Toolrooms that make punches, dies and jigs must finish holes after hardening, when they have shrunk and moved. They need a manual vertical jig grinder: an orbiting, stroking grinding wheel over a coordinate table, for straight and tapered holes. One skilled operator sets it, often from drawings in inches. It grinds dry, in a room at 20 °C, for one or two shifts.

It must take the users' T-slot 12 clamps and ER16 collets. It runs on 220 V three-phase, 60 Hz, and 6 bar air through G3/8. The stroke must run by hand or by itself. No motion may restart by itself after a power failure, and no part may drop freely when air or power fails.

We will build 120 a year. We are a machine-tool builder with machining, grinding, gear-cutting, sheet-metal, welding, moulding and fitting shops, and buy castings, forgings, heat treatment, plating and standard components.

| Need | Target |
|---|---|
| Table; travels | at least 430 x 225; 375 x 240 mm |
| Work and fixture | 80 kg |
| Collet above table | from 10 or less to at least 350 mm |
| Stroke | at least 80 mm |
| Orbit | three or more speeds, from 100 rpm or less to at least 210 |
| Wheel | at least 30,000 rpm |
| Largest hole, 38 mm wheel | at least 110 mm |
| Size feed while running | at least 2 mm, read to 0.003 on diameter |
| Taper, each way | at least 1.25° |
| Coordinates | read to 0.002 mm |
| Hand force to lift head | 60 N at most |
| Warm-up | 60 minutes at most |
| Air use | 700 l/min at most |
| Working space | 1,700 x 1,700, 3,000 mm high |
| Mass | 1,600 kg at most |
| Works cost | USD 60,000 at most |

# The design

**What the hole asks for**

1. **Load cases.** Grinding forces are small; I take 50 N at the wheel. Weight and heat matter more. The worst table case is 80 kg on the table's end at full travel. The worst heat case is the head growing away from the column: 236 mm of iron x 0.000011 = 0.0026 mm per kelvin.

**Orbit, stroke and taper on one axis**

2. **The quill strokes inside the turning spindle.** The alternative is to stroke the spindle with its bearings. That sleeve would exceed the bearings' 150 mm outside diameter. A 50 mm quill is lighter, and the main bearings stay still.

3. **The quill tilts inside the spindle for taper.** Tilting the table gives a leaning cylinder; tilting the orbiting quill gives a cone. This sets the spindle's size. The quill runs in 58 mm bushings inside a 70 mm guide, whose top is 248 mm above its pivots. At 1.5° it moves 248 x sin 1.5° = 6.5 mm, so the bore is 83 mm and the bearings are four 7020 of 100 mm bore.

4. **Two radial slides hang under the quill.** One is set at rest and moves 42 mm. The other feeds 2.5 mm while running. With a 38 mm wheel the hole is 2 x 44.5 + 38 = 127 mm.

5. **A wedge divides the feed.** A 0.5 mm thread acting directly, with 100 lines, would give 0.01 mm on diameter per line, which misses 0.003. Through a 1:4 wedge, one line is 0.5 / 100 / 4 x 2 = 0.0025 mm. A thrust bearing separates the still dial from the turning push rod.

**Power for a wheel that circles**

6. **An air turbine drives the wheel.** An electric spindle would need slip rings and bring heat to the quill. Air needs one swivel, and its exhaust leaves at the nose. The nozzle is 4 x 3 mm. The rotor is aluminium 7075, on a ground steel spindle in hybrid bearings.

7. **The orbit motor stays in the column.** On the head it would add weight, heat and vibration. A four-step belt drives a flexible shaft, which follows head and stroke. The 8:1 gearing sits at the shaft's far end, so the shaft carries the slip clutch's 2.25 N m and not the 18 N m at the spindle.

8. **Air strokes the yoke, and oil sets its rate.** The 40 mm cylinder has 1,257 mm² above its piston. A preset 3.4 bar gives 427 N, about the estimated weight of the stroking parts, so friction should hold the yoke in hand mode or without power, once the pressure is set to their weighed mass. Without air it sinks no faster than the oil check allows. By hand, a rack and 17-tooth pinion of module 1.5 move it 80 mm a turn.

**Keeping place**

9. **Grey iron, kept warm.** Low-expansion nickel iron would tame the head's growth, but a large casting in it strains the cost limit. I use grey iron GJL-300, held at 35 °C by two 100 W cartridges. A thermostat that switches within 0.2 K leaves about 0.0005 mm of movement. Two plain dark bands mark the warm barrel.

10. **Scraped vee and flat ways.** The vee guides, both carry, and weight removes the play. Preloaded rolling rails would need seats of the same accuracy and add bought cost. The base ways are 330 mm apart. With 80 kg at the table's middle, full travel puts table and work 44.5 mm outside a way: 140 kg x 44.5 = 6.2 kg m, against 100 kg x 165 = 16.5 from the cross slide (estimated masses). With the work on the table's end the first figure is 25.5, so two bronze hooks hold the slide down. The far one alone, 211 mm from the tipping way, would carry 9 x 9.81 / 0.211 = 420 N.

11. **Inch screws, metric scales.** The leadscrews have 2.54 mm lead. A 100-line dial reads 0.001 inch, and its vernier 0.0001. Magnetic scales read 0.001 mm without the screws' errors.

12. **A counterweight lifts the head.** Without one, 145 kg on a 30.5 mm sprocket radius needs 1,420 x 30.5 / 160 = 271 N at a capstan ball. Gearing down to 60 N takes over seven turns for the 314 mm travel; a counterweight needs under two. It is 254 x 190.5 x 420 mm of iron, about 145 kg, inside the column.

13. **Hollow castings.** A solid column would be about 330 x 337 x 1,082 mm, or 866 kg, over half the mass limit. Walls of 20 mm in the column and 25 mm in the base, with ribs, save most of that. The electrics and air gear sit in cabinets on the column's sides and need no floor of their own.

**Making 120 a year**

- Base, column, cross slide, table and head housing: sand-cast iron, stress-relieved, milled; the ways are scraped. The volume repays patterns. Castings need draft, core openings and stock on the seats.
- Yoke, gear case, cabinets and doors: sand-cast aluminium A356; in the yoke it saves stroking weight.
- Spindle, guide, quill and gears: turned or hobbed alloy steel, hardened or nitrided where they run, then ground. Seats that must agree are finished in one holding.
- Covers, panels, rules and straps: laser-cut, then bent, milled or engraved where needed.
- Bellows: moulded rubber.
- Bought: bearings, motor, belt, chain, flexible shaft, slip clutch, valves, heaters, scales, readout, switchgear, seals and collet.

**Building it up**

1. Set the base on its timbers; add cross slide and table with their nuts, then leadscrews and scales.
2. Put the counterweight into the column from below; screw and dowel the column to the base.
3. Build guide, quill, spindle and bearings as one unit; put it into the housing.
4. Add the radial slides, yoke, cylinders and hand feed.
5. Lower the head into its dovetail, push in the taper gib from above, and fit the way cap.
6. Fit bellows and grinding head, then sprockets, capstan, chain and orbit drive.
7. Add cabinets, column cap, readout, guards, hoses and wiring. Warm up, grind test holes and set taper zero.

**Check against the brief**

- Table 483 x 254, travels 419 x 267: met.
- Work 80 kg: allowed load 1,000 N; holding at the table's end to be tested, since both hooks are at the slide's front. With the work at that end, the slide first tips through their 0.05 mm play, and the table's end sinks 0.05 x 286 / 211 = 0.07 mm, so the hooks need adjustable gibs.
- Collet height 1 to 407 mm: met, with the quill raised for anything above 315 mm.
- Stroke 92 mm: met.
- Orbit 90, 119, 178 and 237 rpm with the motor at 1,140: met.
- Wheel speed: 40,000 rpm expected; to be tested.
- Hole 127 mm: met.
- Running feed 2.5 mm, 0.0025 a line: met.
- Taper 1.5°: met, with only about 0.05 mm left at the guide's top.
- Coordinates 0.001 mm: met as a reading; positioning accuracy to be tested.
- Head force: to be tested with the gib set.
- Warm-up: 45 minutes estimated; to be tested.
- Air: 570 l/min estimated for the wheel with 3 bar at its nozzle, and little more for the stroke; to be tested.
- Space: under 1,500 mm each way over the aprons, and about 2,600 high with head and yoke up, by estimate; to be tested.
- Mass: budget 1,430 kg; to be weighed.
- Cost: not costed; parts and hours must be priced against the USD 60,000 before release.
- T-slots 12, ER16 collet chuck, G3/8 air inlet and 220 V three-phase, 60 Hz supply: met; the readout's own cord takes 110 V, which the machine's two outlets give.
- Hand and automatic stroke: met, by the rack or by the air cylinder with its reversing switch.
- Dry grinding: aprons, wipers and bellows shield the ways and slides; dust extraction isn't in the model yet and must be added.
- One or two shifts: life not shown; the wheel bearings' hours at 40,000 rpm must be worked out.
- No restart: met; the contactor drops and must be started again.
- No free drop: met; the counterweight balances the head, and the oil check slows the yoke. Set the depth rod before shutting off air. Air can also fail with a hand under the wheel. Before release the yoke needs a valve that then shuts off its oil and holds it, and a pressure switch must drop the contactor, so that wheel and stroke stay off when air returns; both are to be tried by cutting the air and restoring it.

What I can't accept:
- The wheel is unguarded. A 38 mm wheel at 40,000 rpm runs at 80 m/s, so the regulator must be set to the wheel's marked speed. Before release its air needs a second regulator, locked at a pressure at which the warm spindle, run bare, stays under the fitted wheel's marked speed. It also needs a guard proved to hold the pieces if it bursts at top speed, which may cost some view of the hole. The model doesn't yet have this regulator or guard, nor the yoke's holding valve and pressure switch.

Trade-offs I accept:
- The head's stop bracket stands 222 mm from the axis, 190 mm above the table, and limits tall work.
- Changing belt steps means opening two hatches.
- Starting with the index worm in mesh only slips the clutch; the operator must disengage it. At the top step this heats the clutch with up to 2.25 x 199 = 448 W; whether it lasts until the overload relay trips is still to be worked out.

design.py (build123d, millimetres) builds the pieces and their assembly, and ends with product, the parts list, where each made piece names the folder of its shop programs. Its other words: bodies: what moves as one, the first standing still; joins: how the copies of a body hold; joints: a tree, each at 0 in the pose drawn; stops: copies that meet at the end of a range; couples: gears, screws, belts and cables; followers: pushed along until they touch; springs: their two ends; cables: drawn only; order: each copy with the way it comes from, and how far; show: about six seconds of the product at work; beside: lies by the product; bends: pressed aside as the other moves; yearly: how many are made in a year; spec: the ratings, loads, sizes and flows of such a product; drives: what moves each axis; tools: tool points with their payload; harnesses: wires and cables with their ends, holds and runs, cut to length; fills: oil, gas, sand, potting or vacuum in a vessel, not drawn. Part 1 of 11:

FILE: design.py
"""Manual vertical jig grinder, 483 x 254 table, with an orbiting air spindle."""
import math
from functools import cache
from typing import NamedTuple

from build123d import *


# Datums. Base, column and cabinets: the floor under the main spindle. Cross slide: its middle, on the base's top.
# Table: the middle of its top. Head: the main spindle's axis at the housing's underside. Leadscrew ends: the seat of the bearing housing.
X, Y, Z = Vector(1, 0, 0), Vector(0, 1, 0), Vector(0, 0, 1)
ADD, CUT, KEEP = Mode.ADD, Mode.SUBTRACT, Mode.INTERSECT
PLAY, PRESS, LIGHT_PRESS, BACKLASH = 0.05, 0.05, 0.02, 0.15  # of ways and running fits; of press fits; of bearing rings and small hubs; of gears
DOWEL_OVER = 0.012  # an m6 dowel over its size; where it stands free, its hole is reamed undersize
STOP_PIN_D, QUILL_KEY_D, REVERSING_PIN_D = 10, 8, 6
STOP_PIN_HOLE = STOP_PIN_D - LIGHT_PRESS / 2  # grey iron bears no tighter fit
CLOTH, DRAFT = 1.0, 1.2  # coated fabric; sand castings, degrees

# Base. Rows: height, half width, front, bow of the front, rear
TIMBER_H, TIMBER_W = 65, 90
BASE_TOP, BASE_WALL, BASE_DECK, BASE_RIB, BASE_CORNER = 800, 25, 28, 18, 45
BASE_ROWS = [(TIMBER_H, 292, -163, 75, 745), (185, 290, -156, 72, 745), (215, 280, -153, 68, 742), (255, 252, -149, 58, 738), (300, 243, -145, 52, 735),
             (420, 234, -138, 48, 730), (560, 215, -134, 42, 725), (700, 206, -134, 40, 720), (BASE_TOP, 205, -134, 40, 720)]
NOSE_Y, NOSE_HALF, BASE_RIB_YS, COLUMN_SEAT = -345, 150, (120, 320, 520), (232, (272, 712))
BAR_HOLE_D, BAR_HOLE_Z, BAR_HOLE_YS = 64, 135, (15, 600)
OIL_CAN_AT, OIL_PAD = Vector(325, 60, 215), Vector(296, 60, 185)

# Slides and leadscrews
X_TRAVEL, Y_TRAVEL, TABLE_X, SADDLE_Y = 419, 267, 19, -10
TABLE_L, TABLE_W, TABLE_H, TABLE_TOP = 483, 254, 72, 960
SLOT_PITCH, SLOT_THROAT, SLOT_HEAD, SLOT_LIP, SLOT_DEPTH = 76.2, 12, 20, 12.5, 21  # T-slot 12
SADDLE_HALF, SADDLE_H, SADDLE_END, SADDLE_WALL, SADDLE_RIB, SADDLE_BAY = 385, 85, 446, 18, 14, 120
SHOE, WING_Z, WAY_GAP = (100, 145, 42), 20, 3  # the middle of the cross slide's foot: half width, half length, height
Y_WAY_SPAN, X_WAY_SPAN, VEE_W, VEE_H, FLAT_W, FLAT_H = 330, 170, 44, 18, 46, 20  # both Y ways stay loaded with 100 kg at the end of the table's travel
Y_WAYS, WIPER_HALF, WIPER_TOP, FELT, WIPER_T = (-270, 270), 25, 34, 3, 1.52
LEDGE_HALF, LEDGE_T, NUT_FELT, METER = 195, 30, (36, 4), (5, 5)  # the ledges carry the ways beside the nose; felt ring and metering unit: diameter, length
GUARD_HALF, GUARD_L, GUARD_SLOT, ARCH = 191, 265, (196, 29), (147, 72)  # the way guard runs in under the column: half width and height of its slot, and of the arch
COVER_XS, COVER_HALF, COVER_SEAT, COVER_T = (243, 384), 57, SADDLE_H - 2, 1.21  # over both ends of the table screw
GALLERY_D, GALLERY_Y, GALLERY_Z, OIL_HOLE, OIL_GROOVE, TABLE_OIL_Z = 6, -20, 28, 4, (6, 1.5), -36
SCREW_D, SCREW_LEAD, X_SCREW_Z, Y_SCREW_Z, X_SCREW_L, Y_SCREW_L = 28, 2.54, 865, 775, 696, 530
NUT_L, NUT_HALF, NUT_SEAT, TROUGH_HALF, TROUGH_FLOOR = 60, 38, 23, 42, 29  # seat above and floor below the screw's axis
SADDLE_SCREW_Z, NUT_PAD_Z = X_SCREW_Z - BASE_TOP, Y_SCREW_Z + NUT_SEAT - BASE_TOP
KEEP_GROOVE, KEEP_YS, KEEP_T = (TROUGH_HALF + 10, (-20, -10)), (-290, 0), 9.5  # in both walls of the base's trough: half width, span under the top
SADDLE_NOTCH, BOSS_RELIEF = ((60, 150), (-10, 50)), (92, 70)
END_BOSS_D, END_SPIGOT_D, DIAL_D, DIAL_TICKS, TICK_CUTTER, TICK_DEPTH = 84, 56, 130, 100, 1.191, 0.15
THREAD_END, SHOULDER_Z, HOUSING_Z, DIAL_Z, HUB_Z, KEY_Z, SCREW_END = -66, -16, (-22, 12), (24, 50), (72, 112), 77, 123  # along a leadscrew; one key drives hub and dial sleeve
LOCK_NUT_D, LOCK_NUT_Z, LOCK_PITCH, HUB_BORE = 32, (12, 21), 1, 18  # KMK 4 preloads the pair of bearings
JOURNAL_D, END_THREAD, DIAL_THREAD, DIAL_BORE, FINE, SLIP = 20, 16, 30, 32, 1.5, 0.03  # FINE: pitch of both threads; SLIP: play of a keyed hub
WHEEL_NUT_Z = (17, 23)  # the floor of its bore, and its crown
HANDWHEEL_KEY, PULLEY_KEY = (6, 28, 3.5, 2.8), (5, 20, 3, 2.3)  # DIN 6885: width, length, depth in the shaft and in the hub
HANDWHEEL_D, HANDWHEEL_RIM, HANDWHEEL_Z, HANDLE_R, HANDLE_Z = 245, 23, 143, 86, 150
TABLE_SPOKE = [(18, 94, 40, 22), (50, 113, 29, 17), (85, 134, 29, 15), (110, HANDWHEEL_Z, 42, 13)]  # radius, height, width, thickness
X_WHEEL_TURN, Y_WHEEL_TURN, TABLE_SPOKES = 204, 197, range(0, 360, 120)
TRAY_HALF, TRAY_TOP, TRAY_FLOOR, TRAY_WALL, LEFT_TRAY_L, RIGHT_TRAY_L = 122, -3, -27, 4.5, 104, 114
GUTTER_W, RIDGE_TOPS, MOUTH_HALF = 48, {-1: -5, 1: -11}, SLOT_PITCH + SLOT_HEAD / 2 + 2  # the T-slots run out into a gutter in each tray
WINDOW_DEPTH, WINDOW_DROP, WINDOW_SLOPE, WINDOW_SILL, WINDOW_LEG, PANE_Y, PANE_SEAT = 84, 14, 11, -45, (8, -60), (-73, -12), 3
BEZEL_T, BEZEL_DEPTH = 1.52, 85
RULE_Y = (-168, -146)  # the reference rule under the window
SIDE_PAD, LUG_Y, SCALE_LS, STRAP_T = 210, 100, (480, 330), 0.91  # scales and clamp straps

# Column
THROAT, COLUMN_TOP, COLUMN_HALF, COLUMN_WALL, COLUMN_ROUND = 318, 1882, 165, 20, 32
COLUMN_FOOT_HALF, COLUMN_LEAN, COLUMN_REAR, COLUMN_BULGE, FLANGE_H = 222, 3.8, 655, 712, 36
WAY_Y, WAY_HALF, WAY_Z = 236, 112, (1213, 1815)
DOVETAIL_HALF, DOVETAIL_DEPTH, DOVETAIL_ANGLE = 50, 26, 60
CAPSTAN_Y, CAPSTAN_Z, CAPSTAN_R, CAPSTAN_TURN, CAPSTAN_SEAT = 428, 1727, 160, 20, 215
CHAIN_PITCH, CHAIN_ROLLER, SPROCKET_TEETH, IDLER_Y = 12.7, 8.51, 15, 305  # chain 08B
SPROCKET_R = CHAIN_PITCH / 2 / math.sin(math.pi / SPROCKET_TEETH)
CHAIN_PIN, LINK_GAP, LINK_PLATE = 4.45, 11.4, (11, 1.5)  # connecting link 08B: pin, room between the plates, their height and thickness
CHAIN_FRONT, CHAIN_REAR, CHAIN_CHANNEL, TOOTH_HALF, SPROCKET_HALF = IDLER_Y - SPROCKET_R, CAPSTAN_Y + SPROCKET_R, (16, 288), 3.6, 15.8
CAPSTAN_D, CAPSTAN_BUSH, IDLER_BUSH, CAPSTAN_SHAFT, CAPSTAN_PINS = 25, (25, 32, 30), (16, 20, 30), (-149, 240), (10, 227)
CAPSTAN_ARM_D, CAPSTAN_ARM_BEND, CAPSTAN_BALL_Z, BALL_THREAD = 12.7, 28, 356, (1.954, 20)  # 1/2-13: pitch, length
WEIGHT_SIZE, WEIGHT_CORNER, WEIGHT_TOP, WEIGHT_GUIDE, ANCHOR_EYE = (254, 190.5, 420), 12, 1290, (117, 16), 34  # guide ribs: half gap, thickness
MOTOR_WELL, MOTOR_HATCH, COLUMN_RIB_ZS, EYE_BOLT_AT = (110, (398, 634)), (108, (420, 618)), (1080, 1440), Vector(0, 342, COLUMN_TOP)
EYE_BOLT_D, EYE_BOLT_DEPTH, EYE_D, EYE_RIM, EYE_Z, EYE_TURN = 20, 28, 92, 19, 104, 60
STOP_BRACKET_Z, STOP_ROD_AT = (1150, 1186), (0, 238)
HEAD_RULE_Z, HEAD_RULE_L, HEAD_RULE_W, HEAD_INDEX_Z = 1651, 320, 17, 184
LOUVRE_YS, LOUVRE_ZS, LOUVRE_W, CAP_WALL = ((420, 512), (526, 618)), (1899, 1915), 8, 5
CAP_HALF, CAP_Y, CAP_TOP, TOWER_HALF, TOWER_Y, TOWER_TOP = 122, (380, 642), 1945, 108, (435, 570), 2075
MOTOR_AT, COUNTER_AT, PLATE_Z, PLATE_T = Vector(-35, 545, 0), Vector(50, 466, 0), 1850, 6.35
MOTOR_STEPS, COUNTER_STEPS, STEP_H, PULLEY_Z = (100, 89, 73, 62), (60, 71, 87, 98), 14, 1868  # XPZ pitch diameters: 240, 180, 120, 90 rpm
MOTOR_FLANGE_D, MOTOR_CIRCLE_D, MOTOR_SPIGOT_D, MOTOR_WASHER = 140, 115, 95, (8.4, 16, 1.6)  # IEC 71 B14 with the large flange FT115, whose screws stand clear of the pulley
MOTOR_SHAFT_D, PULLEY_KEY_Z, PULLEY_SCREW_Z, CONDUIT_D = 14, 17, 12, 32
PULLEY_TOP, PULLEY_BUSH = PULLEY_Z - PLATE_Z + len(COUNTER_STEPS) * STEP_H, (15, 19, 20)  # the countershaft's pulley rides on two bushes, and drives through a slip clutch
SLIP_TORQUE, SLIP_FLANGE, SLIP_KEY_Z, SLIP_SCREW_Z = 2.25, (66, 4), PULLEY_TOP + 17, PULLEY_TOP + 35  # N m, which are 18 at the main spindle on every belt step
BELT_SLACK, BELT_TAKE_UP, MOTOR_RING_T = 13, 4, 3.04  # the motor slides in to shift the belt, and out to tighten it; a ring keeps its spigot under the plate
BELT_HEADING, TANG_SLOT = math.degrees(math.atan2(COUNTER_AT.Y - MOTOR_AT.Y, COUNTER_AT.X - MOTOR_AT.X)), (4.1, 10)
BELT_HATCH, BELT_HATCH_Z, BELT_COVER = (144, 90), 2002, (172, 106)  # in the tower's back, for shifting the belt
ROOF_HATCH, ROOF_COVER, ROOF_HATCH_Y = (172, 36), (200, 46), 596  # in the cap's low roof, over the rear motor screws and the pulley's rim

# Head
HEAD_Z, HEAD_UP, HEAD_DOWN, STROKE = 1610, 20, 294, 92
BARREL_R, HOUSING_H, SLIDE_Z, SLIDE_TOP, SLIDE_FRONT = 104, 170, (-142, 185), 203, 200
CHAIN_LUG_Z, HEAD_EYE_AT = (-100, -70), (0, 150)
GIB, GIB_SLOPE, GIB_Z = 9, 0.6, (-130, 173)  # the head's taper gib: its width at z = 0, its taper in degrees, its ends
GIB_ADJUSTER, GIB_ADJUSTER_HEAD, GIB_ADJUSTER_SUNK = (8, 32), (18.5, 6), 28  # diameter and length of thread and head; depth of the counterbore
GIB_ADJUSTERS = [(Vector(-42, 248, GIB_Z[0]), -Z), (Vector(-39, 248, GIB_Z[1]), Z)]
LOCK_BOLT_D, LOCK_BOLT_X, LOCK_BOLT_Y, LOCK_SEAT_D, LOCK_DRAW = 28, -40, (208, 260.5), 13, 0.5  # its cone seat lies LOCK_DRAW behind the clamp screw's axis
CLAMP_THREAD, CLAMP_NOSE_D, CLAMP_GAP = (12, 28), 10, 3
STOP_RING_R, TOP_CAP_TOP, BELL_RIM, OIL_CUP_AT = 118, HOUSING_H + 6, -100, Vector(-BARREL_R, 60, 118)
WORM_OIL_WAY, WORM_OIL_AT = Vector(1, 0, 0).rotate(Axis.Y, 16), (127, 102)  # the oil cup's passage, and the heading and height at which it meets the spacer
DEGREE_RING_R, DEGREE_RING_Z, NOTCH_DEPTH = 107.5, (-29, -21), 11  # it turns inside the stop ring, and is read in the notch
HEAD_STOP_Z = 1214 + HEAD_DOWN - HEAD_Z
CURTAIN_Z, CURTAIN_HALF = -85, 138
BAND_H, BAND_T, BAND_LEG, BAND_ZS = 19, 3.04, 50, (3, 146)
MAIN_BEARING, MAIN_BEARING_ZS = (100, 150, 24), (8, 32, 117, 141)  # 7020
SCREW_BEARING, SHAFT_BEARING, WHEEL_BEARING, COUNTER_BEARING = (20, 47, 14), (25, 52, 15), (12, 28, 8), (15, 35, 11)  # 7204, 7205, 7001, 6202
SHAFT_BEARING_ZS, WHEEL_BEARING_ZS, COUNTER_BEARING_ZS = (299, 471), (-319, -311, -284, -276), (-60, -11)
COUNTER_RING, COUNTER_RING_T, COUNTER_RING_Z = (37, 30), 1.5, COUNTER_BEARING_ZS[0] - 1.6  # DIN 472
SPINDLE_BORE, GUIDE_D, QUILL_D, PIVOT_Z, TAPER = 83, 70, 50, -15, 1.5
TAPER_SCREW_AT, TAPER_SCREW_L, TAPER_LUG, TAPER_SLOT = Vector(0, -40, 225), 30, (5, 46, (219, 231)), (12.5, 215)  # the lug's half width, radius and span; the slot's half width and floor
TAPER_FLATS = (17.5, -42.5)  # where the taper screws leave the spindle
GUIDE_Z, GUIDE_BORE, BUSHING_D, BUSHING_L, QUILL_Z, QUILL_KEY_Z, WEDGE_ROD_Z = (-50, 233), 53.975, 58, 50, (-166, 260.5), 150, (-206, 265)
LAPPED, QUILL_FELT = 0.003, 6  # play of the lapped quill, which its oil film fills; height of the felts that oil and wipe it
BUSHING_ZS = (GUIDE_Z[0] + QUILL_FELT, GUIDE_Z[1] - QUILL_FELT - BUSHING_L)
GUIDE_BELT, PIVOT_APEX, PIVOT_D, PIVOT_THREAD, PIVOT_HEAD = SPINDLE_BORE / 2 - 0.1, 36, 12, 14, (54, 61.5)  # radii of the 90 degree point and of the threaded head
PIVOT_LOCKS, PIVOT_LOCK_SUNK = [Vector(0, y, -58) for y in (46.5, -46.5)], 22
SPINDLE_SEAT, SPACER_Z = (MAIN_BEARING_ZS[0], MAIN_BEARING_ZS[3] + MAIN_BEARING[2]), (MAIN_BEARING_ZS[1] + MAIN_BEARING[2], MAIN_BEARING_ZS[2])
FOOT_X, FOOT_Z, SLIDE_HALF, SLIDE_X, TONGUE_H, GIB_W, GIB_SCREW_L, GIB_SCREW_XS = (-30, 52), (-200, -160), 36, (-22, 49.25), 11, 4, 20, (-22, 22, 0)
RADIAL_WAYS, OFFSET_HALF, OFFSET_NUT_X, LID_Z, SCREW_CHANNEL = [(18, -200), (15, -226)], 38, -16, -246, 13  # half width and height of each dovetail's mouth
RETURN_SPRING, ROD_SPRING, COLLAR_SPRING = (14, 2.5, 32, 41, 8), (17.5, 2, 50, 72, 12), (32, 2, 27, 45, 3)  # outside, wire, fitted, free, active coils: 295, 80 and 36 N
ROD_SPRING_Z, COLLAR_SPRING_Z, SEAT_RING_TOP = WEDGE_ROD_Z[1] - ROD_SPRING[2], SHAFT_BEARING_ZS[0] + SHAFT_BEARING[2], SPACER_Z[0] + 6
LEVER_D, LEVER_THREAD, TRIP_ROD_D, UNF_PITCH = 9.525, (1.588, 19), 7.938, 1.058  # 3/8-16: pitch, length; 3/8-24 and 5/16-24
OUTFEED, WEDGE, WEDGE_POCKET, OFFSET, ROD_D = 2.75, 4, (-12, 6.5, -219), 42, 12  # the rods go WEDGE down for 1 outward; 2.5 of the outfeed is used
OUTFEED_PITCH, DIAL_POST_TOP, OFFSET_SCREW_TIP = 0.5, 378.5, 24  # one line of the dial is 0.0025 on the hole's diameter
FORK_PIN_D, FORK_PIN_Z, CROSS_PIN_Z, SPRING_Z, OFFSET_SCREW_Z = 10, 250, 348, -208, -232
PUSH_ROD_D, PUSH_ROD_BORE, PUSH_ROD_Z, CROSS_PIN_D, ROD_CROWN, ROD_HEAD_THREAD = 7.8, 8, (273, 360), 4, 50, (8, 0.75, 9)  # thread: diameter, pitch, length
SHAFT_AIR_WAYS, SHAFT_PORT, QUILL_AIR_X, QUILL_PORT, ELBOW_NECK = [(-4, -7.25), (4, -7.25)], Vector(0, -34, 287.5), 16, Vector(QUILL_D / 2, 0, 250), 16  # the turbine's air passes beside the rods
AIR_WAY, CROSS_AIR_WAY, SHAFT_AIR_D, SHAFT_PORT_BORE, FOOT_PORT_X = 8, 6.8, 5, (8.5, 27.5), 18  # each has three times the nozzle's section or more
KEY_HOLES = [(12, X), (6, Y)]  # in the bellows, in line with the offset screw and its lock
BELLOWS_TOP, BELLOWS_END, RIB_TOP, RIB_PITCH, RIBS = -85, -252, -113, 16, 7
BELLOWS_WALL, LID_NECK, BELL_GROOVE, CUFF_BAND = 0.8, (56.5, 4.5), (99.5, (-95, -91)), (0.5, 3.2)  # the folds close by 95, and the cone rolls up by 38 more; radius and height of the cuffs' seats
TURBINE_INLET, CHUCK_Z, NOSE_THREAD = (15, -46), -346, 48
NOSE_END, VENT_D, SPANNER_FLATS = WHEEL_BEARING_ZS[0] + 1.5, 5, (16.9, (CHUCK_Z + 15, CHUCK_Z + 23))  # the cap clamps the bearings, and the exhaust passes round the gap
ROTOR_Z, ROTOR_PILOT, ROTOR_R, GAP_SEAL = (-268, -252.5), -263, 23.5, 0.15
JET_R, NOZZLE_W, NOZZLE_DEPTH, NOZZLE_FEED_W, EXHAUST_RING = 21, 4, 3, 10, ((17, 24), -270)  # the ring's radii and floor
BUCKET_COUNT, BUCKET_D, BUCKET_AT, BUCKET_LEAN = 12, 8, Vector(22, 0, -257.5), 35
FORK_Z, DIAL_SHOULDER, DIAL_ROOF, OUTFEED_THREAD, THRUST_BEARING, THRUST_Z = (238, 278), 358, 390, 72, (30, 47, 11), 381
FEED_Y, FEED_Z, FEED_MODULE, FEED_TEETH, RACK_Y, FEED_SEAT = 95, 110, 1.5, 17, 116, 120
FEED_PITCH, FEED_LINE = math.pi * FEED_MODULE, 0.5  # one turn is 80.1 of the stroke, and one line of the dial 0.5
PINION_BORE, FEED_JOURNAL, FEED_BUSH_D, FEED_BUSH_END, FEED_FLANGE = 30, 24, 32, 70, (56, 9)  # 5 of wall stay beside the main bearings
PINION_HALF, FEED_KEY_Z, RACK_FLAT = 12, 163, 140
FEED_DIAL_R = 42
FEED_INDEX_Y = FEED_Y - FEED_DIAL_R + 0.5
RACK_LINE, RACK_GAPS = FEED_Y + FEED_MODULE * FEED_TEETH / 2 - RACK_Y, [FEED_Z + k * FEED_PITCH for k in range(-22, 4)]
FEED_WHEEL_D, FEED_WHEEL_X, FEED_HUB_Z, FEED_DIAL_GROOVE, FEED_SPOKES = 256, 238, (148, 184), (144, 146), range(14, 360, 90)
FEED_SPOKE = [(22, 175, 30, 16), (55, 195, 24, 15), (90, 222, 22, 14), (115, FEED_WHEEL_X - 1, 28, 12)]
INDEX_WHEEL_D, INDEX_WHEEL_Z, INDEX_HUB_Z, INDEX_BORE, INDEX_HANDLE_Z, INDEX_SCREW_Z = 100, 116, (96.1, 112), 10, 124, 102
INDEX_RIM, INDEX_SPOKES, INDEX_SPOKE = 14, range(30, 360, 120), [(8, 104, 21, 10), (26, 109, 18, 8), (41, 115.5, 33, 7)]
WORM_X, WORM_Z, WORM_THROW, WORM_TEETH, WORM_SEAT, INDEX_HANDLE_R = 90, 74, 3.5, 144, 84, 43
WORM_R, WORM_HALF, WORM_GAP, WORM_WHEEL_Z, WORM_LOCK_Y = 11, 11.9, math.pi / 2 + 2 * BACKLASH, (WORM_Z - 6, WORM_Z + 6), 20
SLEEVE_AT, WORM_LOCK_AT, THERMOMETER_AT = Vector(WORM_X - WORM_THROW, -WORM_SEAT, WORM_Z), Vector(116, -WORM_LOCK_Y, WORM_Z), Vector(-75, -89, 71)
DOOR_R, DOOR_Z, DOOR_HINGE, KNUCKLES, KNUCKLE_BORES = 108, (179, 308), (104, 85), 11, (4.1, 3.99)
DOOR_CATCH = (14, -101.55, 302.5)  # where a ball in the yoke's floor meets its seat in the right door
INNER_R, INNER_Z, INNER_HINGE, INNER_BEAD, DOOR_BEAD, DOOR_GAP = 95, (177, 276), (90, 50), 9, 11, 0.2
FINGER_PADS = {1: [(0, 229.5), (42, 230.5, 3), (42, 256.7, 3), (28, 257, 3), (28, 269.7, 3), (0, 270.3)], -1: [(0, 257.5), (-38, 256.5, 3), (-38, 230.3, 3), (-24, 230, 3), (-24, 215.3, 3), (0, 214.7)]}
YOKE_FOOT, YOKE_FLOOR, YOKE_HALF, YOKE_DECK, YOKE_TOP, YOKE_REAR, DIAL_SEAT = 180, 297, 88, 435, 486, 205, 329
YOKE_R, YOKE_FLARE, YOKE_ROOF, SCOOP_R, SCOOP_BACK = 56, 21.5, 420, 150, 76
POSTS, POST_D, POST_SEAT, POST_BUSH_D = [(-40, 182), (40, 182)], 25, 45, 30
DEPTH_ROD_AT, TRIP_ROD_AT, STOP_BLOCK_Z, THUMB_SCREW_ZS, STOP_BLOCK_X = (114, 177), (114, 203), 281, (278, 272), (102, 126, 136)
OIL_SCREW_AT, MANIFOLD_HALF = Vector(102, 110, 277), 70
GEAR_CASE_R, GEAR_CASE_Z, GEAR_CAP_ROOF, GEAR_CAP_TOP, BULGE_R, BULGE_Y = 42, (494, 582), 614, 637, 32, -14
CLUTCH_Y, CLUTCH_Z, CLUTCH_THROW, CLUTCH_BALL = 7, 601, 35, Vector(130, 30, 402)
CLUTCH_BOSS, DOG_Z, DOG_GROOVE, DOG_SLOT_FLOOR = 52, (588, 609), (CLUTCH_Z - 2.55, CLUTCH_Z + 2.55), 605.5
CLUTCH_PIN, CLUTCH_PIN_AT, CLUTCH_SLOT_L, CLUTCH_SLOT_FLOOR = (8, 20), Vector(23, 6, 0), 13.2, 4.3  # the stop pin, its tip from the shaft's axis, and its slot
CLUTCH_DETENT_X, CLUTCH_SHAFT_D, DETENT_RIB, DETENT_L, DIMPLE_D = 35.5, 20, ((0, 35), (584, CLUTCH_Z + 11), (0, 45)), 16, 4  # the rib: y, z and x
CLUTCH_PLUNGER = (10, 19)  # it holds 0.59 N m against the 0.12 of the lever's weight
CLUTCH_AT, CLUTCH_BEND = Vector(0, CLUTCH_Y, CLUTCH_Z), Vector(72, 6, -104)
CLAMP_AT, CLAMP_BALL = Vector(-WAY_HALF, 222, 28), Vector(-190, 124, 16)
CLAMP_ROOT = CLAMP_AT - X * 16
LOCK_BOLT_AT = Vector(LOCK_BOLT_X, 0, CLAMP_AT.Z)
CLAMP_WAY = (CLAMP_BALL - CLAMP_ROOT).normalized()
REVERSE_BEND = Vector(0, -50, 0)
REVERSE_AT, REVERSE_BALL = Vector(122, 122, 28), Vector(165, -8, 27)
BOX_X, BOX_TOP, SWITCH_ROOM, SWITCH_AT = 146, 155, (128.2, (156, 211), (16, 143)), Vector(128.2, 188, 76)  # the room's depth, width and height
SHIFT_TURN, SHIFT_ARM_Z, SHIFT_PIN_SEAT, TRIP_NUT_Z, TRIP_NUT_H = 5, (123, 135), 8.4, 28.4, 9
DRAG_R, LEVER_TAIL, SWITCH_TRAVEL = 48, 12, 1.8
SWITCH_BUTTON_AT, SWITCH_LEAD_AT = SWITCH_AT + (-5, -9, 6), Vector(BARREL_R, SWITCH_AT.Y - 4, 46)

# Orbit gearing: 12 to 34 teeth twice, over a layshaft
GEAR_MODULE, PINION_TEETH, GEAR_TEETH, GEAR_SHIFT = 1, 12, 34, 0.3
PINION_TIP, GEAR_TIP = GEAR_MODULE * (PINION_TEETH / 2 + 1 + GEAR_SHIFT), GEAR_MODULE * (GEAR_TEETH / 2 + 1 - GEAR_SHIFT)
LAY_AT = (0, -GEAR_MODULE * (PINION_TEETH + GEAR_TEETH) / 2)
OUTPUT_GEAR_Z, LAY_PINION_Z, LAY_GEAR_Z, INPUT_PINION_Z = (518, 530), (517, 531), (555, 564), (554, 567)
OUTPUT_D, OUTPUT_KEY_Z, OUTPUT_HUB_Z, LAY_D, LAY_PIN_Z, LAY_HUB_END, DOG_HEXAGON = 14, 519, (507, OUTPUT_GEAR_Z[1]), 8, 550, 546, (8, (584, 603))
GEAR_WEB_Z, BEARING_PLATE_Z, BEARING_PLATE_D, LAY_POCKET_D, PLATE_DOWEL = (498, 506.5), 565, 66, 37.5, (135, 573)  # the dowel's heading and height
LAY_BEARING, LAY_TOP_BEARING, INPUT_BEARING = (8, 22, 7), (6, 15, 5), (10, 22, 6)  # 608, 696, 6900
CASE_SPIGOT_D, CASE_SPIGOT_H, SPIGOT_PLAY = 68, 3, 0.03  # one ground spigot centres the ring on the yoke, and another the case on the ring
LAY_BEARING_ZS, INPUT_BEARING_ZS = (GEAR_WEB_Z[1] - LAY_BEARING[2], BEARING_PLATE_Z), [INPUT_PINION_Z[1] + k * INPUT_BEARING[2] for k in range(3)]
OUTPUT_RING, INPUT_RING, PLATE_RING = (13.4, 17.6), (9.6, 13.2), (23, 18)  # DIN 471 and 472: diameters of the groove and of the free edge

# Stroke: an air cylinder on the left carries and feeds the yoke, and an oil check on the right sets its speed
AIR_CYLINDER_AT, OIL_CHECK_AT = CYLINDERS = [(-42, 134), (42, 134)]
CYLINDER_BORE, CYLINDER_SEAT, CYLINDER_FLANGE, PISTON_ROD_D, PISTON_STUD = 40, 48, (52, 4), 12, 8
CYLINDER_FOOT, LINER_Z, LINER_LAND, CYLINDER_HEAD_Z, PISTON_Z, PISTON_NUT_Z, TAIL_ROD_TOP = 222, (238, 366), 353, 374, (343, 365), 356, 493
GLAND_TOP, PISTON_ROD_FOOT = PISTON_Z[0] - STROKE, 10
GLAND_SEAL_Z, ROD_SEAL_Z, HEAD_SEAL_Z, PISTON_SEAL_Z = CYLINDER_FOOT + 8, GLAND_TOP - 6, CYLINDER_HEAD_Z + 6, sum(PISTON_Z) / 2
STUD_SEAL, STUD_GROOVE, STUD_SEAL_Z = (6.5, 1), (0.75, 1.5), PISTON_Z[0] + 5
MAKE_UP_D, MAKE_UP_Z, MAKE_UP_TRAVEL, MAKE_UP_PORT = 32, (384, 393), (-5, 7), (3, (0, 11))  # charged to 6 bar at 20 C, it gives 3.5 and takes 4.8 cm3: the oil's swell from -10 to 60 C
MAKE_UP_SPRING, MAKE_UP_SEAL_Z = (30, 4, YOKE_DECK - MAKE_UP_Z[1], 56.5, 5), sum(MAKE_UP_Z) / 2  # 4 to 9 bar, more than the feed asks
SEAL_CORD, SEAL_DEPTH, SEAL_WIDTH = 2.5, 2, 3.2  # O-rings on rods and in bores, and their grooves
PORT_SEAL, FOOT_SEAL, HEAD_PORT_SEAL = (6, 1.5, 1.15), (9, 1.5, 1.15), (15, 1.5, 1.15)  # O-rings on faces: inside, cord, depth of the seat
NEEDLE_VALVE_AT, NEEDLE_VALVE_D, NEEDLE_VALVE_L, RETURN_PORT_R = Vector(YOKE_HALF - 2, 138, 370), 58, 25, 20
NEEDLE_D, NEEDLE_THREAD, NEEDLE_STEM, NEEDLE_SEAT, NEEDLE_SEAL_Z, NEEDLE_OPEN = 10, 12, (8, (23, 51)), (3, 4), 12, 1  # stem: diameter, span; seat: diameter, height
RETAINER_D, RETAINER_T, KNOB_RECESS_Z = 26, 1.9, 30  # the plate that keeps the needle in
VALVE_PORTS, VALVE_GALLERY_Z, KNOB_SCREW_Z, KNOB_GROOVE = [(0, 0), (RETURN_PORT_R, 0)], 6.5, 43.5, (38, 39.5)
CHARGING_Z, RELIEF_BAR = 12, 16

# Cabinets and readout
CABINET_X, CABINET_Y, CABINET_Z, CABINET_WALL, CABINET_ROUND = 398, (327, 620), (893, 1425), 5, 18
HINGE_X, HINGE_Y, HINGE_ZS, DOOR_BACK, DOOR_EDGE = 364, 323.5, (950, 1365), 345, 363.6
CABINET_PARTING, PANEL_T, PANEL_RIM_T, PANEL_RIM_W = 240, 3.04, 4.76, 2.5
PANEL_Y = CABINET_Y[0] - PANEL_T
UPPER_PANEL, LOWER_PANEL = ((210, 350), (1271, 1388)), ((224, 349), (1042, 1266))
GAUGE, REGULATOR, AIR_VALVE, SELECTOR, SPARE_HOLE = (252, 1317), (313, 1345), (312, 1297), (318, 1232), (287, 1090)
LAMPS, BLACK_BUTTONS, RED_BUTTONS = [(255, 1232), (265, 1179), (309, 1179)], [(265, 1128), (255, 1076)], [(309, 1128), (319, 1076)]
HEATER_SOCKET, OUTLETS, LUBRICATOR = (-287, 1235), [(-317, 1187), (-257, 1187)], (-287, 1109)
GAUGE_FRONT = [(27, 0), (27, 8, 2), (22, 8), (22, 5), (23, 5), (23, 4), (0, 4)]
BUTTON_FRONT = [(17, 0), (17, 9), (12, 9), (12, 13), (20, 13), (20, 19, 3), (10, 22, 20), (0, 22)]
LAMP_FRONT = [(17, 0), (17, 6, 2), (12, 16), (9, 16), (9, 12), (0, 12)]
SOCKET_FRONT = [(20, 0), (20, 2), (14, 2), (14, 14), (11, 14), (11, 3), (0, 3)]
OUTLET_FRONT = [(17, 0), (17, 2), (11, 3), (11, 1), (0, 1)]
BLANK_FRONT = [(14, 0), (14, 2, 1), (6, 3), (0, 3)]
LUBRICATOR_FRONT = [(37, 0), (37, 10, 2), (24, 10), (24, 4), (10, 4), (10, 16, 3), (0, 16)]
RESET_FRONT = [(14, 0), (14, 2), (11.5, 2), (10, -3), (0, -3)]
LATCH_X, LATCH_Z, LATCH_THREAD, LATCH_NUT_Z = {1: 318, -1: -287}, 985, (-44, -27), -32
COUPLING_D, COUPLING_END, COUPLING_SCREW_Z, COUPLING_SLOT = 20, -62, -38, (4, 10)  # along the right latch; the slot's width and depth
ISOLATOR_SHAFT_D, ISOLATOR_SHAFT_Z, ISOLATOR_BLADE = 8, (-240, -54), (3, 18, 14)  # the blade's thickness, width and length
ARM_AT, ARM_L, ARM_TUBE, PAD_X = Vector(212, 470, 1437), 364, 44.45, 184
ARM_WALL, ARM_CORNER, PIVOT_HOLE, CLEVIS_BACK, CLEVIS_LUGS, SWING_PIN_R = 3.175, 4, 12.1, 5, ((-11, 0), (ARM_TUBE + 0.5, ARM_TUBE + 10)), 11
KEYS = [(x, z) for x in (47, 65, 83, 103) for z in (34, 55, 76, 97, 119)] + [(22, z) for z in (72, 89, 111, 128)]
DISPLAYS = [(-56, 119), (-56, 80)]
READOUT_SIZE, READOUT_TURN, READOUT_SWING, READOUT_Z = (255, 95, 138), -17, 25, 83

# Switchgear, air and where the lines end
GEAR_PLATE, GEAR_Y, RAIL_X, RAIL_L, RAIL_ZS = ((236, 374), (925, 1400)), 605, 305, 130, (1005, 1125, 1235)
RAIL_GEAR = {"Main fuses": (270, 0, 53, 78, 62), "Isolator": (315, 0, 36, 78, 66), "Supply terminals": (350, 0, 32, 50, 44),  # x, rail, width, height, depth
             "Contactor": (267, 1, 45, 58, 73), "Overload relay": (313, 1, 45, 76, 70), "Feed relay": (350, 1, 27, 76, 66),
             "Control terminals": (290, 2, 85, 50, 44), "Control fuse": (350, 2, 18, 78, 62)}
TRANSFORMER_AT, SUPPLY_GLAND_AT = (305, 1345), Vector(350, 575, CABINET_Z[0] + 3)
AIR_INLET_AT, SOLENOID_AT, WHEEL_VALVE_AT = Vector(-320, CABINET_Y[1], 1120), (-300, 1300), (-245, 1100)
CONTROL_WAYS, WAY_PITCH, EARTH_WAYS, EARTH_BAR_H = 15, 5, (-26, -18, -10, 10, 18, 26), 8  # of the control terminals, and along an earth bar
TOWER_PORTS = [Vector(x, 535, TOWER_TOP) for x in (17, -14, 48)]  # feed down, feed up, wheel air
MANIFOLD_TOP, SWIVEL_Z, SWIVEL_HALF, FOOT_PORT_Z = YOKE_DECK + 46, 428, 18, -172
SWIVEL_SEAL_ZS, GLIDE_RING_D = (SWIVEL_Z - 9, SWIVEL_Z + 9), 27.5  # PTFE rings run on the shaft, and O-rings at rest press them on
SWIVEL_ROOM = (34, (SWIVEL_Z - 4, SWIVEL_Z + 4))
FEED_DOWN_PORT, FEED_UP_PORT, WHEEL_AIR_PORT = YOKE_PORTS = [Vector(*at, MANIFOLD_TOP) for at in ((18, 162), AIR_CYLINDER_AT, (0, 120))]
DOWN_PASSAGE_AT, WHEEL_PASSAGE_AT = [Vector(at.X, at.Y, YOKE_DECK) for at in (FEED_DOWN_PORT, WHEEL_AIR_PORT)]
PORT_BOSS, FITTING_L, ELBOW_MOUTH, G18, G14, G38 = 24, 30, Vector(-20, 0, 10), 9.73, 13.16, 16.66
MANIFOLD_WAYS, TUBE_BORES = [(6, PORT_SEAL), (6, HEAD_PORT_SEAL), (AIR_WAY, HEAD_PORT_SEAL)], {4: 2.5, 8: 6, 10: 7.5}  # under each port; of each size of tube
# The flexible shaft's arch, as points and ways: nowhere under R 180, 15 diameters of its core
SHAFT_ARCH = [((149, 473, 2282), (0.9, 0, 0.5)), ((274, 375, 2392), (0.2, -0.8, 0.55)), ((217, 205, 2464), (-0.7, -0.7, 0.1)), ((73, 68, 2452), (-0.65, -0.6, -0.45))]
HOSE_SLEEVE = [((122, 521, 2188), (0.85, -0.3, 0.35)), ((248, 390, 2204), (0.3, -1, 0.2))]  # the ends of the sleeve round the three air hoses
STRAP_EYE, STRAP_TOP = Vector(PAD_X + 9, 395, 1498), Vector(248, 391, 2188)  # the rubber strap is hooked on the lamp arm, and holds the hoses aside
HOSE_HOLE, WIRE_HOLE, WIRE_HOLE_D = Vector(74, 546, PLATE_Z), Vector(0, 572, 1275), 56  # in the motor plate; through column and cabinets
TIE_POST, DOOR_POST, SIDES = (215, 590, 1195), (351, 342, 1130), {"right": 1, "left": -1}  # the door looms are tied to bars that stand here
TIE_BAR_D, TIE_BAR_L, DOOR_EARTH, PLATE_EARTH = 9.525, 86, (351, 342, 1232), (256, GEAR_Y, 1068)
PANEL_EARTHS, SWITCH_CABLE_D, CABLE_BUSH = [(287, 1153), (-287, 1153)], 4, (14, 10, SWITCH_LEAD_AT - X * 20)  # the bush: diameter, length, inner end
LOOM_BAR_AT, LOOM_BAR_L, LOOM_BAR_HOLE = Vector(0, 596, 1312), 375, 9.6  # across the column, behind the counterweight
SCALE_CABLE_D, SCALE_PAIR_D, CLIP_EAR = 6, 12, 14
HEATER_GLAND_AT, HEAD_EARTH = Vector(-88, 118, 0), Vector(-93, 91, 0)
HEATERS = [HEATER_GLAND_AT, Vector(-HEATER_GLAND_AT.X, HEATER_GLAND_AT.Y)]
THERMOSTAT_AT, THERMOSTAT_THREAD, THERMOSTAT_STEM = Vector(-94, 160, -6), (10, 1, 8), (6, 55)  # its stem lies where the wall has the mean temperature between ways and spindle
PLUG_AT, PLUG_HEADING, PLUG_L, READOUT_PLUG_AT = Vector(487, 105, 27), 255, 98, Vector(412, 410, 1090)

SADDLE = Pos(0, SADDLE_Y, BASE_TOP)
TABLE = Pos(TABLE_X, SADDLE_Y, TABLE_TOP)
HEAD = Pos(0, 0, HEAD_Z)
X_END = Location(Plane((SADDLE_END, SADDLE_Y, X_SCREW_Z), Y, X))
Y_END = Location(Plane((0, NOSE_Y, Y_SCREW_Z), X, -Y))
ENDS = [X_END, Y_END]
TURNED_ENDS = [X_END * Rot(0, 0, X_WHEEL_TURN), Y_END * Rot(0, 0, Y_WHEEL_TURN)]
NUTS = [Pos(TABLE_X, SADDLE_Y, X_SCREW_Z), Pos(0, SADDLE_Y, Y_SCREW_Z) * Rot(0, 0, 90)]
SCALES = [Location(Plane((TABLE_X, SADDLE_Y + TABLE_W / 2, 888), -X, Y)), Location(Plane((SIDE_PAD, LUG_Y, BASE_TOP), -Y, X))]
READ_HEADS = [Pos(-TABLE_X, 0) * SCALES[0], Pos(0, SADDLE_Y) * SCALES[1]]
STRAPS = [Location(Plane((TABLE_X, SADDLE_Y - TABLE_W / 2, 888), X, -Y)), Location(Plane((-SIDE_PAD, LUG_Y, BASE_TOP), Y, -X))]
SLIDE_CLAMPS = [Pos(-TABLE_X, 0) * STRAPS[0] * Pos(0, -24), Pos(0, SADDLE_Y) * STRAPS[1] * Pos(0, -24)]
WINDOW_TOP = Pos(0, -TABLE_W / 2, -WINDOW_DROP) * Rot(WINDOW_SLOPE, 0, 0)
CAPSTAN = Location(Plane((0, CAPSTAN_Y, CAPSTAN_Z), Y, X))
IDLER = Location(Plane((0, IDLER_Y, CAPSTAN_Z), Y, X))
CAPSTAN_ARMS = [CAPSTAN * Rot(0, 0, CAPSTAN_TURN + 90 * k) for k in range(4)]
WEIGHT = Pos(0, CHAIN_REAR, WEIGHT_TOP)
ANCHORS = [WEIGHT, HEAD * Pos(0, CHAIN_FRONT, CHAIN_LUG_Z[1])]
MOTOR, COUNTER = Pos(MOTOR_AT + Z * PLATE_Z), Pos(COUNTER_AT + Z * PLATE_Z)
MOTOR_FLANGE = MOTOR * Pos(0, 0, -MOTOR_RING_T)
FEED = Location(Plane((0, FEED_Y, FEED_Z), Y, X))
WORM = Location(Plane((WORM_X, 0, WORM_Z), X, -Y))
NEEDLE_VALVE = Location(Plane(NEEDLE_VALVE_AT, -Z, X))
NEEDLE = NEEDLE_VALVE * Pos(0, 0, NEEDLE_OPEN)
HEAD_RULE, HEAD_INDEX = (Location(Plane((WAY_HALF, WAY_Y, z), -Z, X)) for z in (HEAD_RULE_Z, HEAD_INDEX_Z))
ELBOWS = [HEAD * Location(Plane((FOOT_PORT_X, -SLIDE_HALF, FOOT_PORT_Z), X, -Y)), HEAD * Pos(*TURBINE_INLET, LID_Z)]
LONG_ELBOWS = [HEAD * Location(Plane(SHAFT_PORT, X, -Y)), HEAD * Location(Plane(QUILL_PORT, -Y, X))]
ARM = Pos(ARM_AT)
READOUT = ARM * Pos(ARM_L, 0, READOUT_Z) * Rot(0, 0, READOUT_TURN)
OIL_PUMP = SADDLE * Location(Plane((-SADDLE_HALF, GALLERY_Y, GALLERY_Z), -Y, -X))
WIPERS = {kind: [*(Location(Plane((TABLE_X + s * TABLE_L / 2, SADDLE_Y + side * X_WAY_SPAN / 2, BASE_TOP + SADDLE_H), Y * s, X * s)) for s in (1, -1)),
                 *(SADDLE * Location(Plane((side * Y_WAY_SPAN / 2, s * TABLE_W / 2, 0), -X * s, Y * s)) for s in (1, -1))] for kind, side in (("vee", -1), ("flat", 1))}
KEEP_HOOKS = [SADDLE * Pos(0, -SHOE[1] - KEEP_T / 2) * Rot(0, 0, turn) for turn in (0, 180)]
COVERS = [Rot(0, 0, turn) for turn in (0, 180)]
SADDLE_CLIPS = [SADDLE * Location(Plane((x, TABLE_W / 2, 75), -X, Y)) for x in (130, 340)]
CABINET_CLIPS = [Location(Plane((CABINET_X, 585, z), -Z, X)) for z in (945, 1160, 1375)]
MAINS_PLUG = Location(Plane(PLUG_AT, Z, X.rotate(Axis.Z, PLUG_HEADING)))
HERE = Location()


def sin(a):
    return math.sin(math.radians(a))


def cos(a):
    return math.cos(math.radians(a))


def tan(a):
    return math.tan(math.radians(a))


def polar(r, a, z=0):
    return Vector(r * cos(a), r * sin(a), z)


def circle_of(r, count, z, start=45):
    return [polar(r, start + 360 * k / count, z) for k in range(count)]


def grid(xs, ys, zs):
    return [Vector(x, y, z) for x in xs for y in ys for z in zs]


def both(a):
    return (-a, a)


def left(spot):
    return (-spot[0], *spot[1:])


def mirrored(half):
    """Corners of the right half, and of their mirror image."""
    return half + [left(p) for p in reversed(half)]


def eased(*corners, rounds=2):
    """A smooth hem from the first corner to the last, which cuts those between."""
    for _ in range(rounds):
        cuts = [tuple(u + (v - u) * t for u, v in zip(a, b)) for a, b in zip(corners, corners[1:]) for t in (0.25, 0.75)]
        corners = [corners[0], *cuts[1:-1], corners[-1]]
    return corners


def sided(side, spot):
    return Vector(spot if side > 0 else left(spot))

def along(at, way):
    """A place whose z points that way."""
    return Location(Plane(origin=at, z_dir=way))


def on_panel(spot, y=PANEL_Y):
    return Location(Plane((spot[0], y, spot[1]), X, -Y))


def column_side(z):
    return COLUMN_FOOT_HALF - (z - BASE_TOP) * tan(COLUMN_LEAN)


class Screws(NamedTuple):
    """A set of like screws: where their heads bear (z out of the work), what they clamp, and how deep the heads are sunk."""
    standard: str
    d: float
    length: float
    seats: list
    grip: float
    sunk: float = 0


class Sheet(NamedTuple):
    """A flat blank whose underside lies on a plane, and a row of folds (from, to, angle, radius): what lies left of the line turns up. A list in the row is a side flap."""
    plane: Plane
    thickness: float
    blank: list
    folds: list
    k: float = 0.5


def seats(points, out):
    return [along(p, out) for p in points]


def radial(r, angles, zs):
    return [along(polar(r, a, z), polar(1, a)) for a in angles for z in zs]


def panel_seats(panel, rows):
    (x0, x1), (z0, z1) = panel
    return grid((x0 + 6, x1 - 6), [CABINET_Y[0] - PANEL_RIM_T], [z0 + 6 + (z1 - z0 - 12) * k / (rows - 1) for k in range(rows)])


CAP, PAN, SET = "ISO4762", "ISO7045", "ISO4026"
HEADS = {CAP: {3: 5.5, 4: 7, 5: 8.5, 6: 10, 8: 13, 10: 16, 12: 18, 16: 24}, PAN: {2: 4, 3: 5.6, 4: 8, 5: 9.5}}
PITCHES = {2: 0.4, 3: 0.5, 4: 0.7, 5: 0.8, 6: 1, 8: 1.25, 10: 1.5, 12: 1.75, 16: 2, 20: 2.5}
CLEARANCE = {2: 2.4, 3: 3.4, 4: 4.5, 5: 5.5, 6: 6.6, 8: 9, 10: 11, 12: 13.5, 16: 17.5}
LEANING = Vector(cos(COLUMN_LEAN), 0, sin(COLUMN_LEAN))
ARM_ROOT, ARM_LEAN = Vector(13, 0, 250), Vector(cos(21), 0, sin(21))
SIGN_T = 0.91

END_SCREWS = Screws(CAP, 6, 30, seats(circle_of(35, 4, 17), Z), 17, 7)
NUT_SCREWS = Screws(CAP, 6, 20, seats(grid(both(20), both(30), [NUT_SEAT - 10]), -Z), 10)
TRAY_SCREWS = {s: Screws(CAP, 6, 20, seats(grid([s * (TABLE_L / 2 + CLOTH + 8)], both(102), [-14]), X * s), 8 + CLOTH) for s in (1, -1)}
WINDOW_SCREWS = Screws(CAP, 5, 16, seats(grid((-170, 0, 170), [-TABLE_W / 2 - 8], [-52]), -Y), 8)
BEZEL_SCREWS = Screws(PAN, 3, 6, seats([*grid(both(75), (-6, 6 - BEZEL_DEPTH), [BEZEL_T]), *grid(both(TABLE_L / 2 - 5.5), [-BEZEL_DEPTH / 2], [BEZEL_T])], Z), BEZEL_T)
APRON_SCREWS = Screws(PAN, 4, 10, seats(grid(range(-232, 233, 116), [-TABLE_W / 2 - WINDOW_DEPTH - CLOTH - 1.9], [-38]), -Y), CLOTH + 1.9)
SCALE_SCREWS = [Screws(CAP, 5, 20, seats(grid(both(length / 2 - 10), [16], [11]), Z), 11, 6) for length in SCALE_LS]
READ_HEAD_SCREWS = Screws(CAP, 4, 20, seats(grid(both(18), [-11], [12]), Z), 12, 5)
STRAP_SCREWS = [Screws(PAN, 4, 8, seats(grid(both(length / 2 - 6), [6], [STRAP_T]), Z), STRAP_T) for length in SCALE_LS]
OIL_BRACKET_SCREWS = Screws(CAP, 6, 12, seats([OIL_PAD + (3.04, y, 0) for y in both(11)], X), 3.04)
OIL_CUP_SCREWS = Screws(PAN, 5, 8, seats([OIL_CAN_AT + (0, y, -9.04) for y in both(10)], -Z), 3.04)
PUMP_SCREWS = Screws(CAP, 5, 16, seats(grid(both(29), [18], [6]), Z), 6)
WIPER_SCREWS = Screws(PAN, 4, 12, seats(grid(both(17), [27.5], [FELT + WIPER_T]), Z), FELT + WIPER_T)
RULE_SCREWS = Screws(PAN, 3, 8, seats(grid(both(TABLE_L / 2 - 8), [sum(RULE_Y) / 2], [WINDOW_SILL - SIGN_T]), -Z), SIGN_T)
POINTER_SCREWS = Screws(PAN, 4, 8, seats(grid(both(9), [-SHOE[1] - 1.52], [16]), -Y), 1.52)
KEEP_SCREWS = Screws(CAP, 6, 20, seats(grid((*both(36), *both(56)), [-SHOE[1] - KEEP_T], [18]), -Y), KEEP_T)
GUARD_SCREWS = Screws(PAN, 4, 8, seats(grid((*both(80), *both(30)), [SHOE[1] + 1.52], [34]), Y), 1.52)
COVER_SCREWS = Screws(PAN, 3, 6, seats(grid((COVER_XS[0] + 15, COVER_XS[1] - 30), both(50), [COVER_SEAT + COVER_T]), Z), COVER_T)
CLIP_SCREWS = Screws(PAN, 4, 6, seats([(0, 0, 1.5)], Z), 1.5)
NUT_DOWELS, COLUMN_DOWELS = grid([0], both(30), [NUT_SEAT]), grid(both(165), [686], [BASE_TOP])
OIL_OUTLETS = [*seats([(-Y_WAY_SPAN / 2, GALLERY_Y, VEE_H + 2), (Y_WAY_SPAN / 2, GALLERY_Y, FLAT_H), (0, 0, Y_SCREW_Z + NUT_SEAT - BASE_TOP)], -Z),
               *seats([(0, -X_WAY_SPAN / 2, SADDLE_H + VEE_H), (0, X_WAY_SPAN / 2, SADDLE_H + FLAT_H)], Z)]
GALLERIES = [((-SADDLE_HALF, GALLERY_Y, GALLERY_Z), X, SADDLE_HALF + Y_WAY_SPAN / 2 + 4), ((0, SHOE[1], GALLERY_Z), -Y, SHOE[1] + X_WAY_SPAN / 2 + 4)]
SADDLE_EYES = [Vector(s * SADDLE_BAY, -s * 51, COVER_SEAT) for s in (1, -1)]
COLUMN_SCREWS = Screws(CAP, 16, 60, seats(grid(both(212), (298, 684), [BASE_TOP + FLANGE_H - 4]), Z), FLANGE_H - 4, 20)
STOP_BRACKET_SCREWS = Screws(CAP, 8, 25, seats(grid(both(34), [THROAT - 12], [1168]), -Y), 12, 20)
WAY_CAP_SCREWS = Screws(CAP, 8, 20, seats(grid(both(45), [290], [WAY_Z[1] + 6.35]), Z), 6.35)
HEAD_RULE_SCREWS = Screws(PAN, 3, 6, seats(grid((8 - HEAD_RULE_L / 2, 0, HEAD_RULE_L / 2 - 8), [12.5], [SIGN_T]), Z), SIGN_T)
HEAD_INDEX_SCREWS = Screws(PAN, 3, 6, seats(grid(both(8), [-12], [SIGN_T]), Z), SIGN_T)
PLATE_SCREWS = Screws(CAP, 8, 20, seats(grid(both(95), (410, 622), [PLATE_Z + PLATE_T]), Z), PLATE_T)
MOTOR_GRIP = MOTOR_RING_T + PLATE_T + MOTOR_WASHER[2]
MOTOR_SCREWS = Screws(CAP, 8, 20, seats(circle_of(MOTOR_CIRCLE_D / 2, 4, MOTOR_GRIP, BELT_HEADING), Z), MOTOR_GRIP)
COUNTER_SCREWS = Screws(CAP, 6, 16, seats(circle_of(26, 3, PLATE_T), Z), PLATE_T)
SLIP_CLUTCH_SCREWS = Screws(CAP, 4, 12, seats(circle_of(27.5, 3, PULLEY_TOP + SLIP_FLANGE[1]), Z), SLIP_FLANGE[1])
CAP_SCREWS = Screws(CAP, 6, 60, seats(grid(both(80), [390], [COLUMN_TOP + 48]), Z), 48, 20)
HATCH = Pos(0, TOWER_Y[1] + 3, COLUMN_TOP) * Rot(DRAFT, 0, 0) * Location(Plane(Z * (BELT_HATCH_Z - COLUMN_TOP), -X, Y))
HATCH_SCREWS = Screws(PAN, 4, 8, seats(grid(both(BELT_COVER[0] / 2 - 7), [0], [PANEL_T]), Z), PANEL_T)
ROOF_SCREWS = Screws(PAN, 4, 8, seats(grid(both(ROOF_COVER[0] / 2 - 7), [ROOF_HATCH_Y], [CAP_TOP + PANEL_T]), Z), PANEL_T)
RING_SCREWS = Screws(CAP, 6, 25, seats(circle_of(92, 6, -13, 0), -Z), 13, 8)
DEGREE_RING_SCREWS = Screws(CAP, 4, 12, seats(circle_of(72, 3, DEGREE_RING_Z[0] + 3.5, 108), Z), 3.5, 5)
TOP_CAP_SCREWS = Screws(CAP, 5, 16, seats(circle_of(82, 4, HOUSING_H + 6, 60), Z), 6)
BAND_SCREWS = Screws(PAN, 5, 12, [along((s * (BARREL_R + BAND_T), 40, BAND_H / 2), X * s) for s in (1, -1)], BAND_T)
BADGE_SCREWS = Screws(PAN, 3, 6, radial(BARREL_R + SIGN_T, (-104, -76), [108]), SIGN_T)
WORM_SIGN_SCREWS = Screws(PAN, 3, 6, radial(BARREL_R + SIGN_T, (-42, -13), (110, 139)), SIGN_T)
CLUTCH_SIGN_SCREWS = Screws(PAN, 2, 5, radial(GEAR_CASE_R + SIGN_T, (-127, -53), (512.5, 533.5)), SIGN_T)
CURTAIN_SCREWS = Screws(PAN, 5, 12, seats(grid((-95, 0, 95), [SLIDE_FRONT - CLOTH - 3.04], [CURTAIN_Z]), -Y), CLOTH + 3.04)
BOX_SCREWS = Screws(CAP, 6, 45, seats([(137, 150, 8), (137, 150, 145)], X), 33, 10)
BELL_SCREWS = Screws(CAP, 5, 25, radial(75, (-72, 48, 168), [-37]), 13, 8)
FOOT_SCREWS = Screws(CAP, 6, 25, seats(grid(both(9), both(12), [-180]), -Z), 14, 9)
SPRING_PLATE_SCREWS = Screws(CAP, 5, 16, seats(grid([FOOT_X[1] + PLATE_T], both(14), [-174]), X), PLATE_T)
KEEPER_SCREWS = Screws(CAP, 4, 12, seats(grid([SLIDE_X[1] + PLATE_T], both(10), [-222]), X), PLATE_T)
FEED_BUSH_SCREWS = Screws(CAP, 4, 12, seats(circle_of(22, 3, FEED_SEAT - 5), Z), FEED_FLANGE[1] - 5, 5)
SWITCH_SCREWS = Screws(PAN, 3, 16, seats([SWITCH_AT + (-10.3, s * 5.15, s * 11.1) for s in (1, -1)], -X), 10.3)  # snap switch V3
GRINDER_SCREWS = Screws(CAP, 5, 25, seats(grid(both(31), both(29), [-257]), -Z), 15, 12)
POST_SCREWS = Screws(CAP, 5, 35, seats(circle_of(40, 3, YOKE_FLOOR + 6, 30), -Z), DIAL_SEAT - YOKE_FLOOR - 6, 7)
GEAR_CASE_SCREWS = Screws(CAP, 4, 20, seats(circle_of(47, 4, 498), Z), 12, 8)
NEEDLE_VALVE_SCREWS = Screws(CAP, 4, 30, seats(circle_of(20, 4, 20), Z), 20, 5)
RETAINER_SCREWS = Screws(PAN, 3, 8, seats(grid([0], both(9.5), [NEEDLE_VALVE_L + RETAINER_T]), Z), RETAINER_T)
GEAR_CAP_SCREWS = Screws(CAP, 4, 12, seats([polar(37.5, a, 586) for a in (110, 210, 330)], Z), 4, 6)
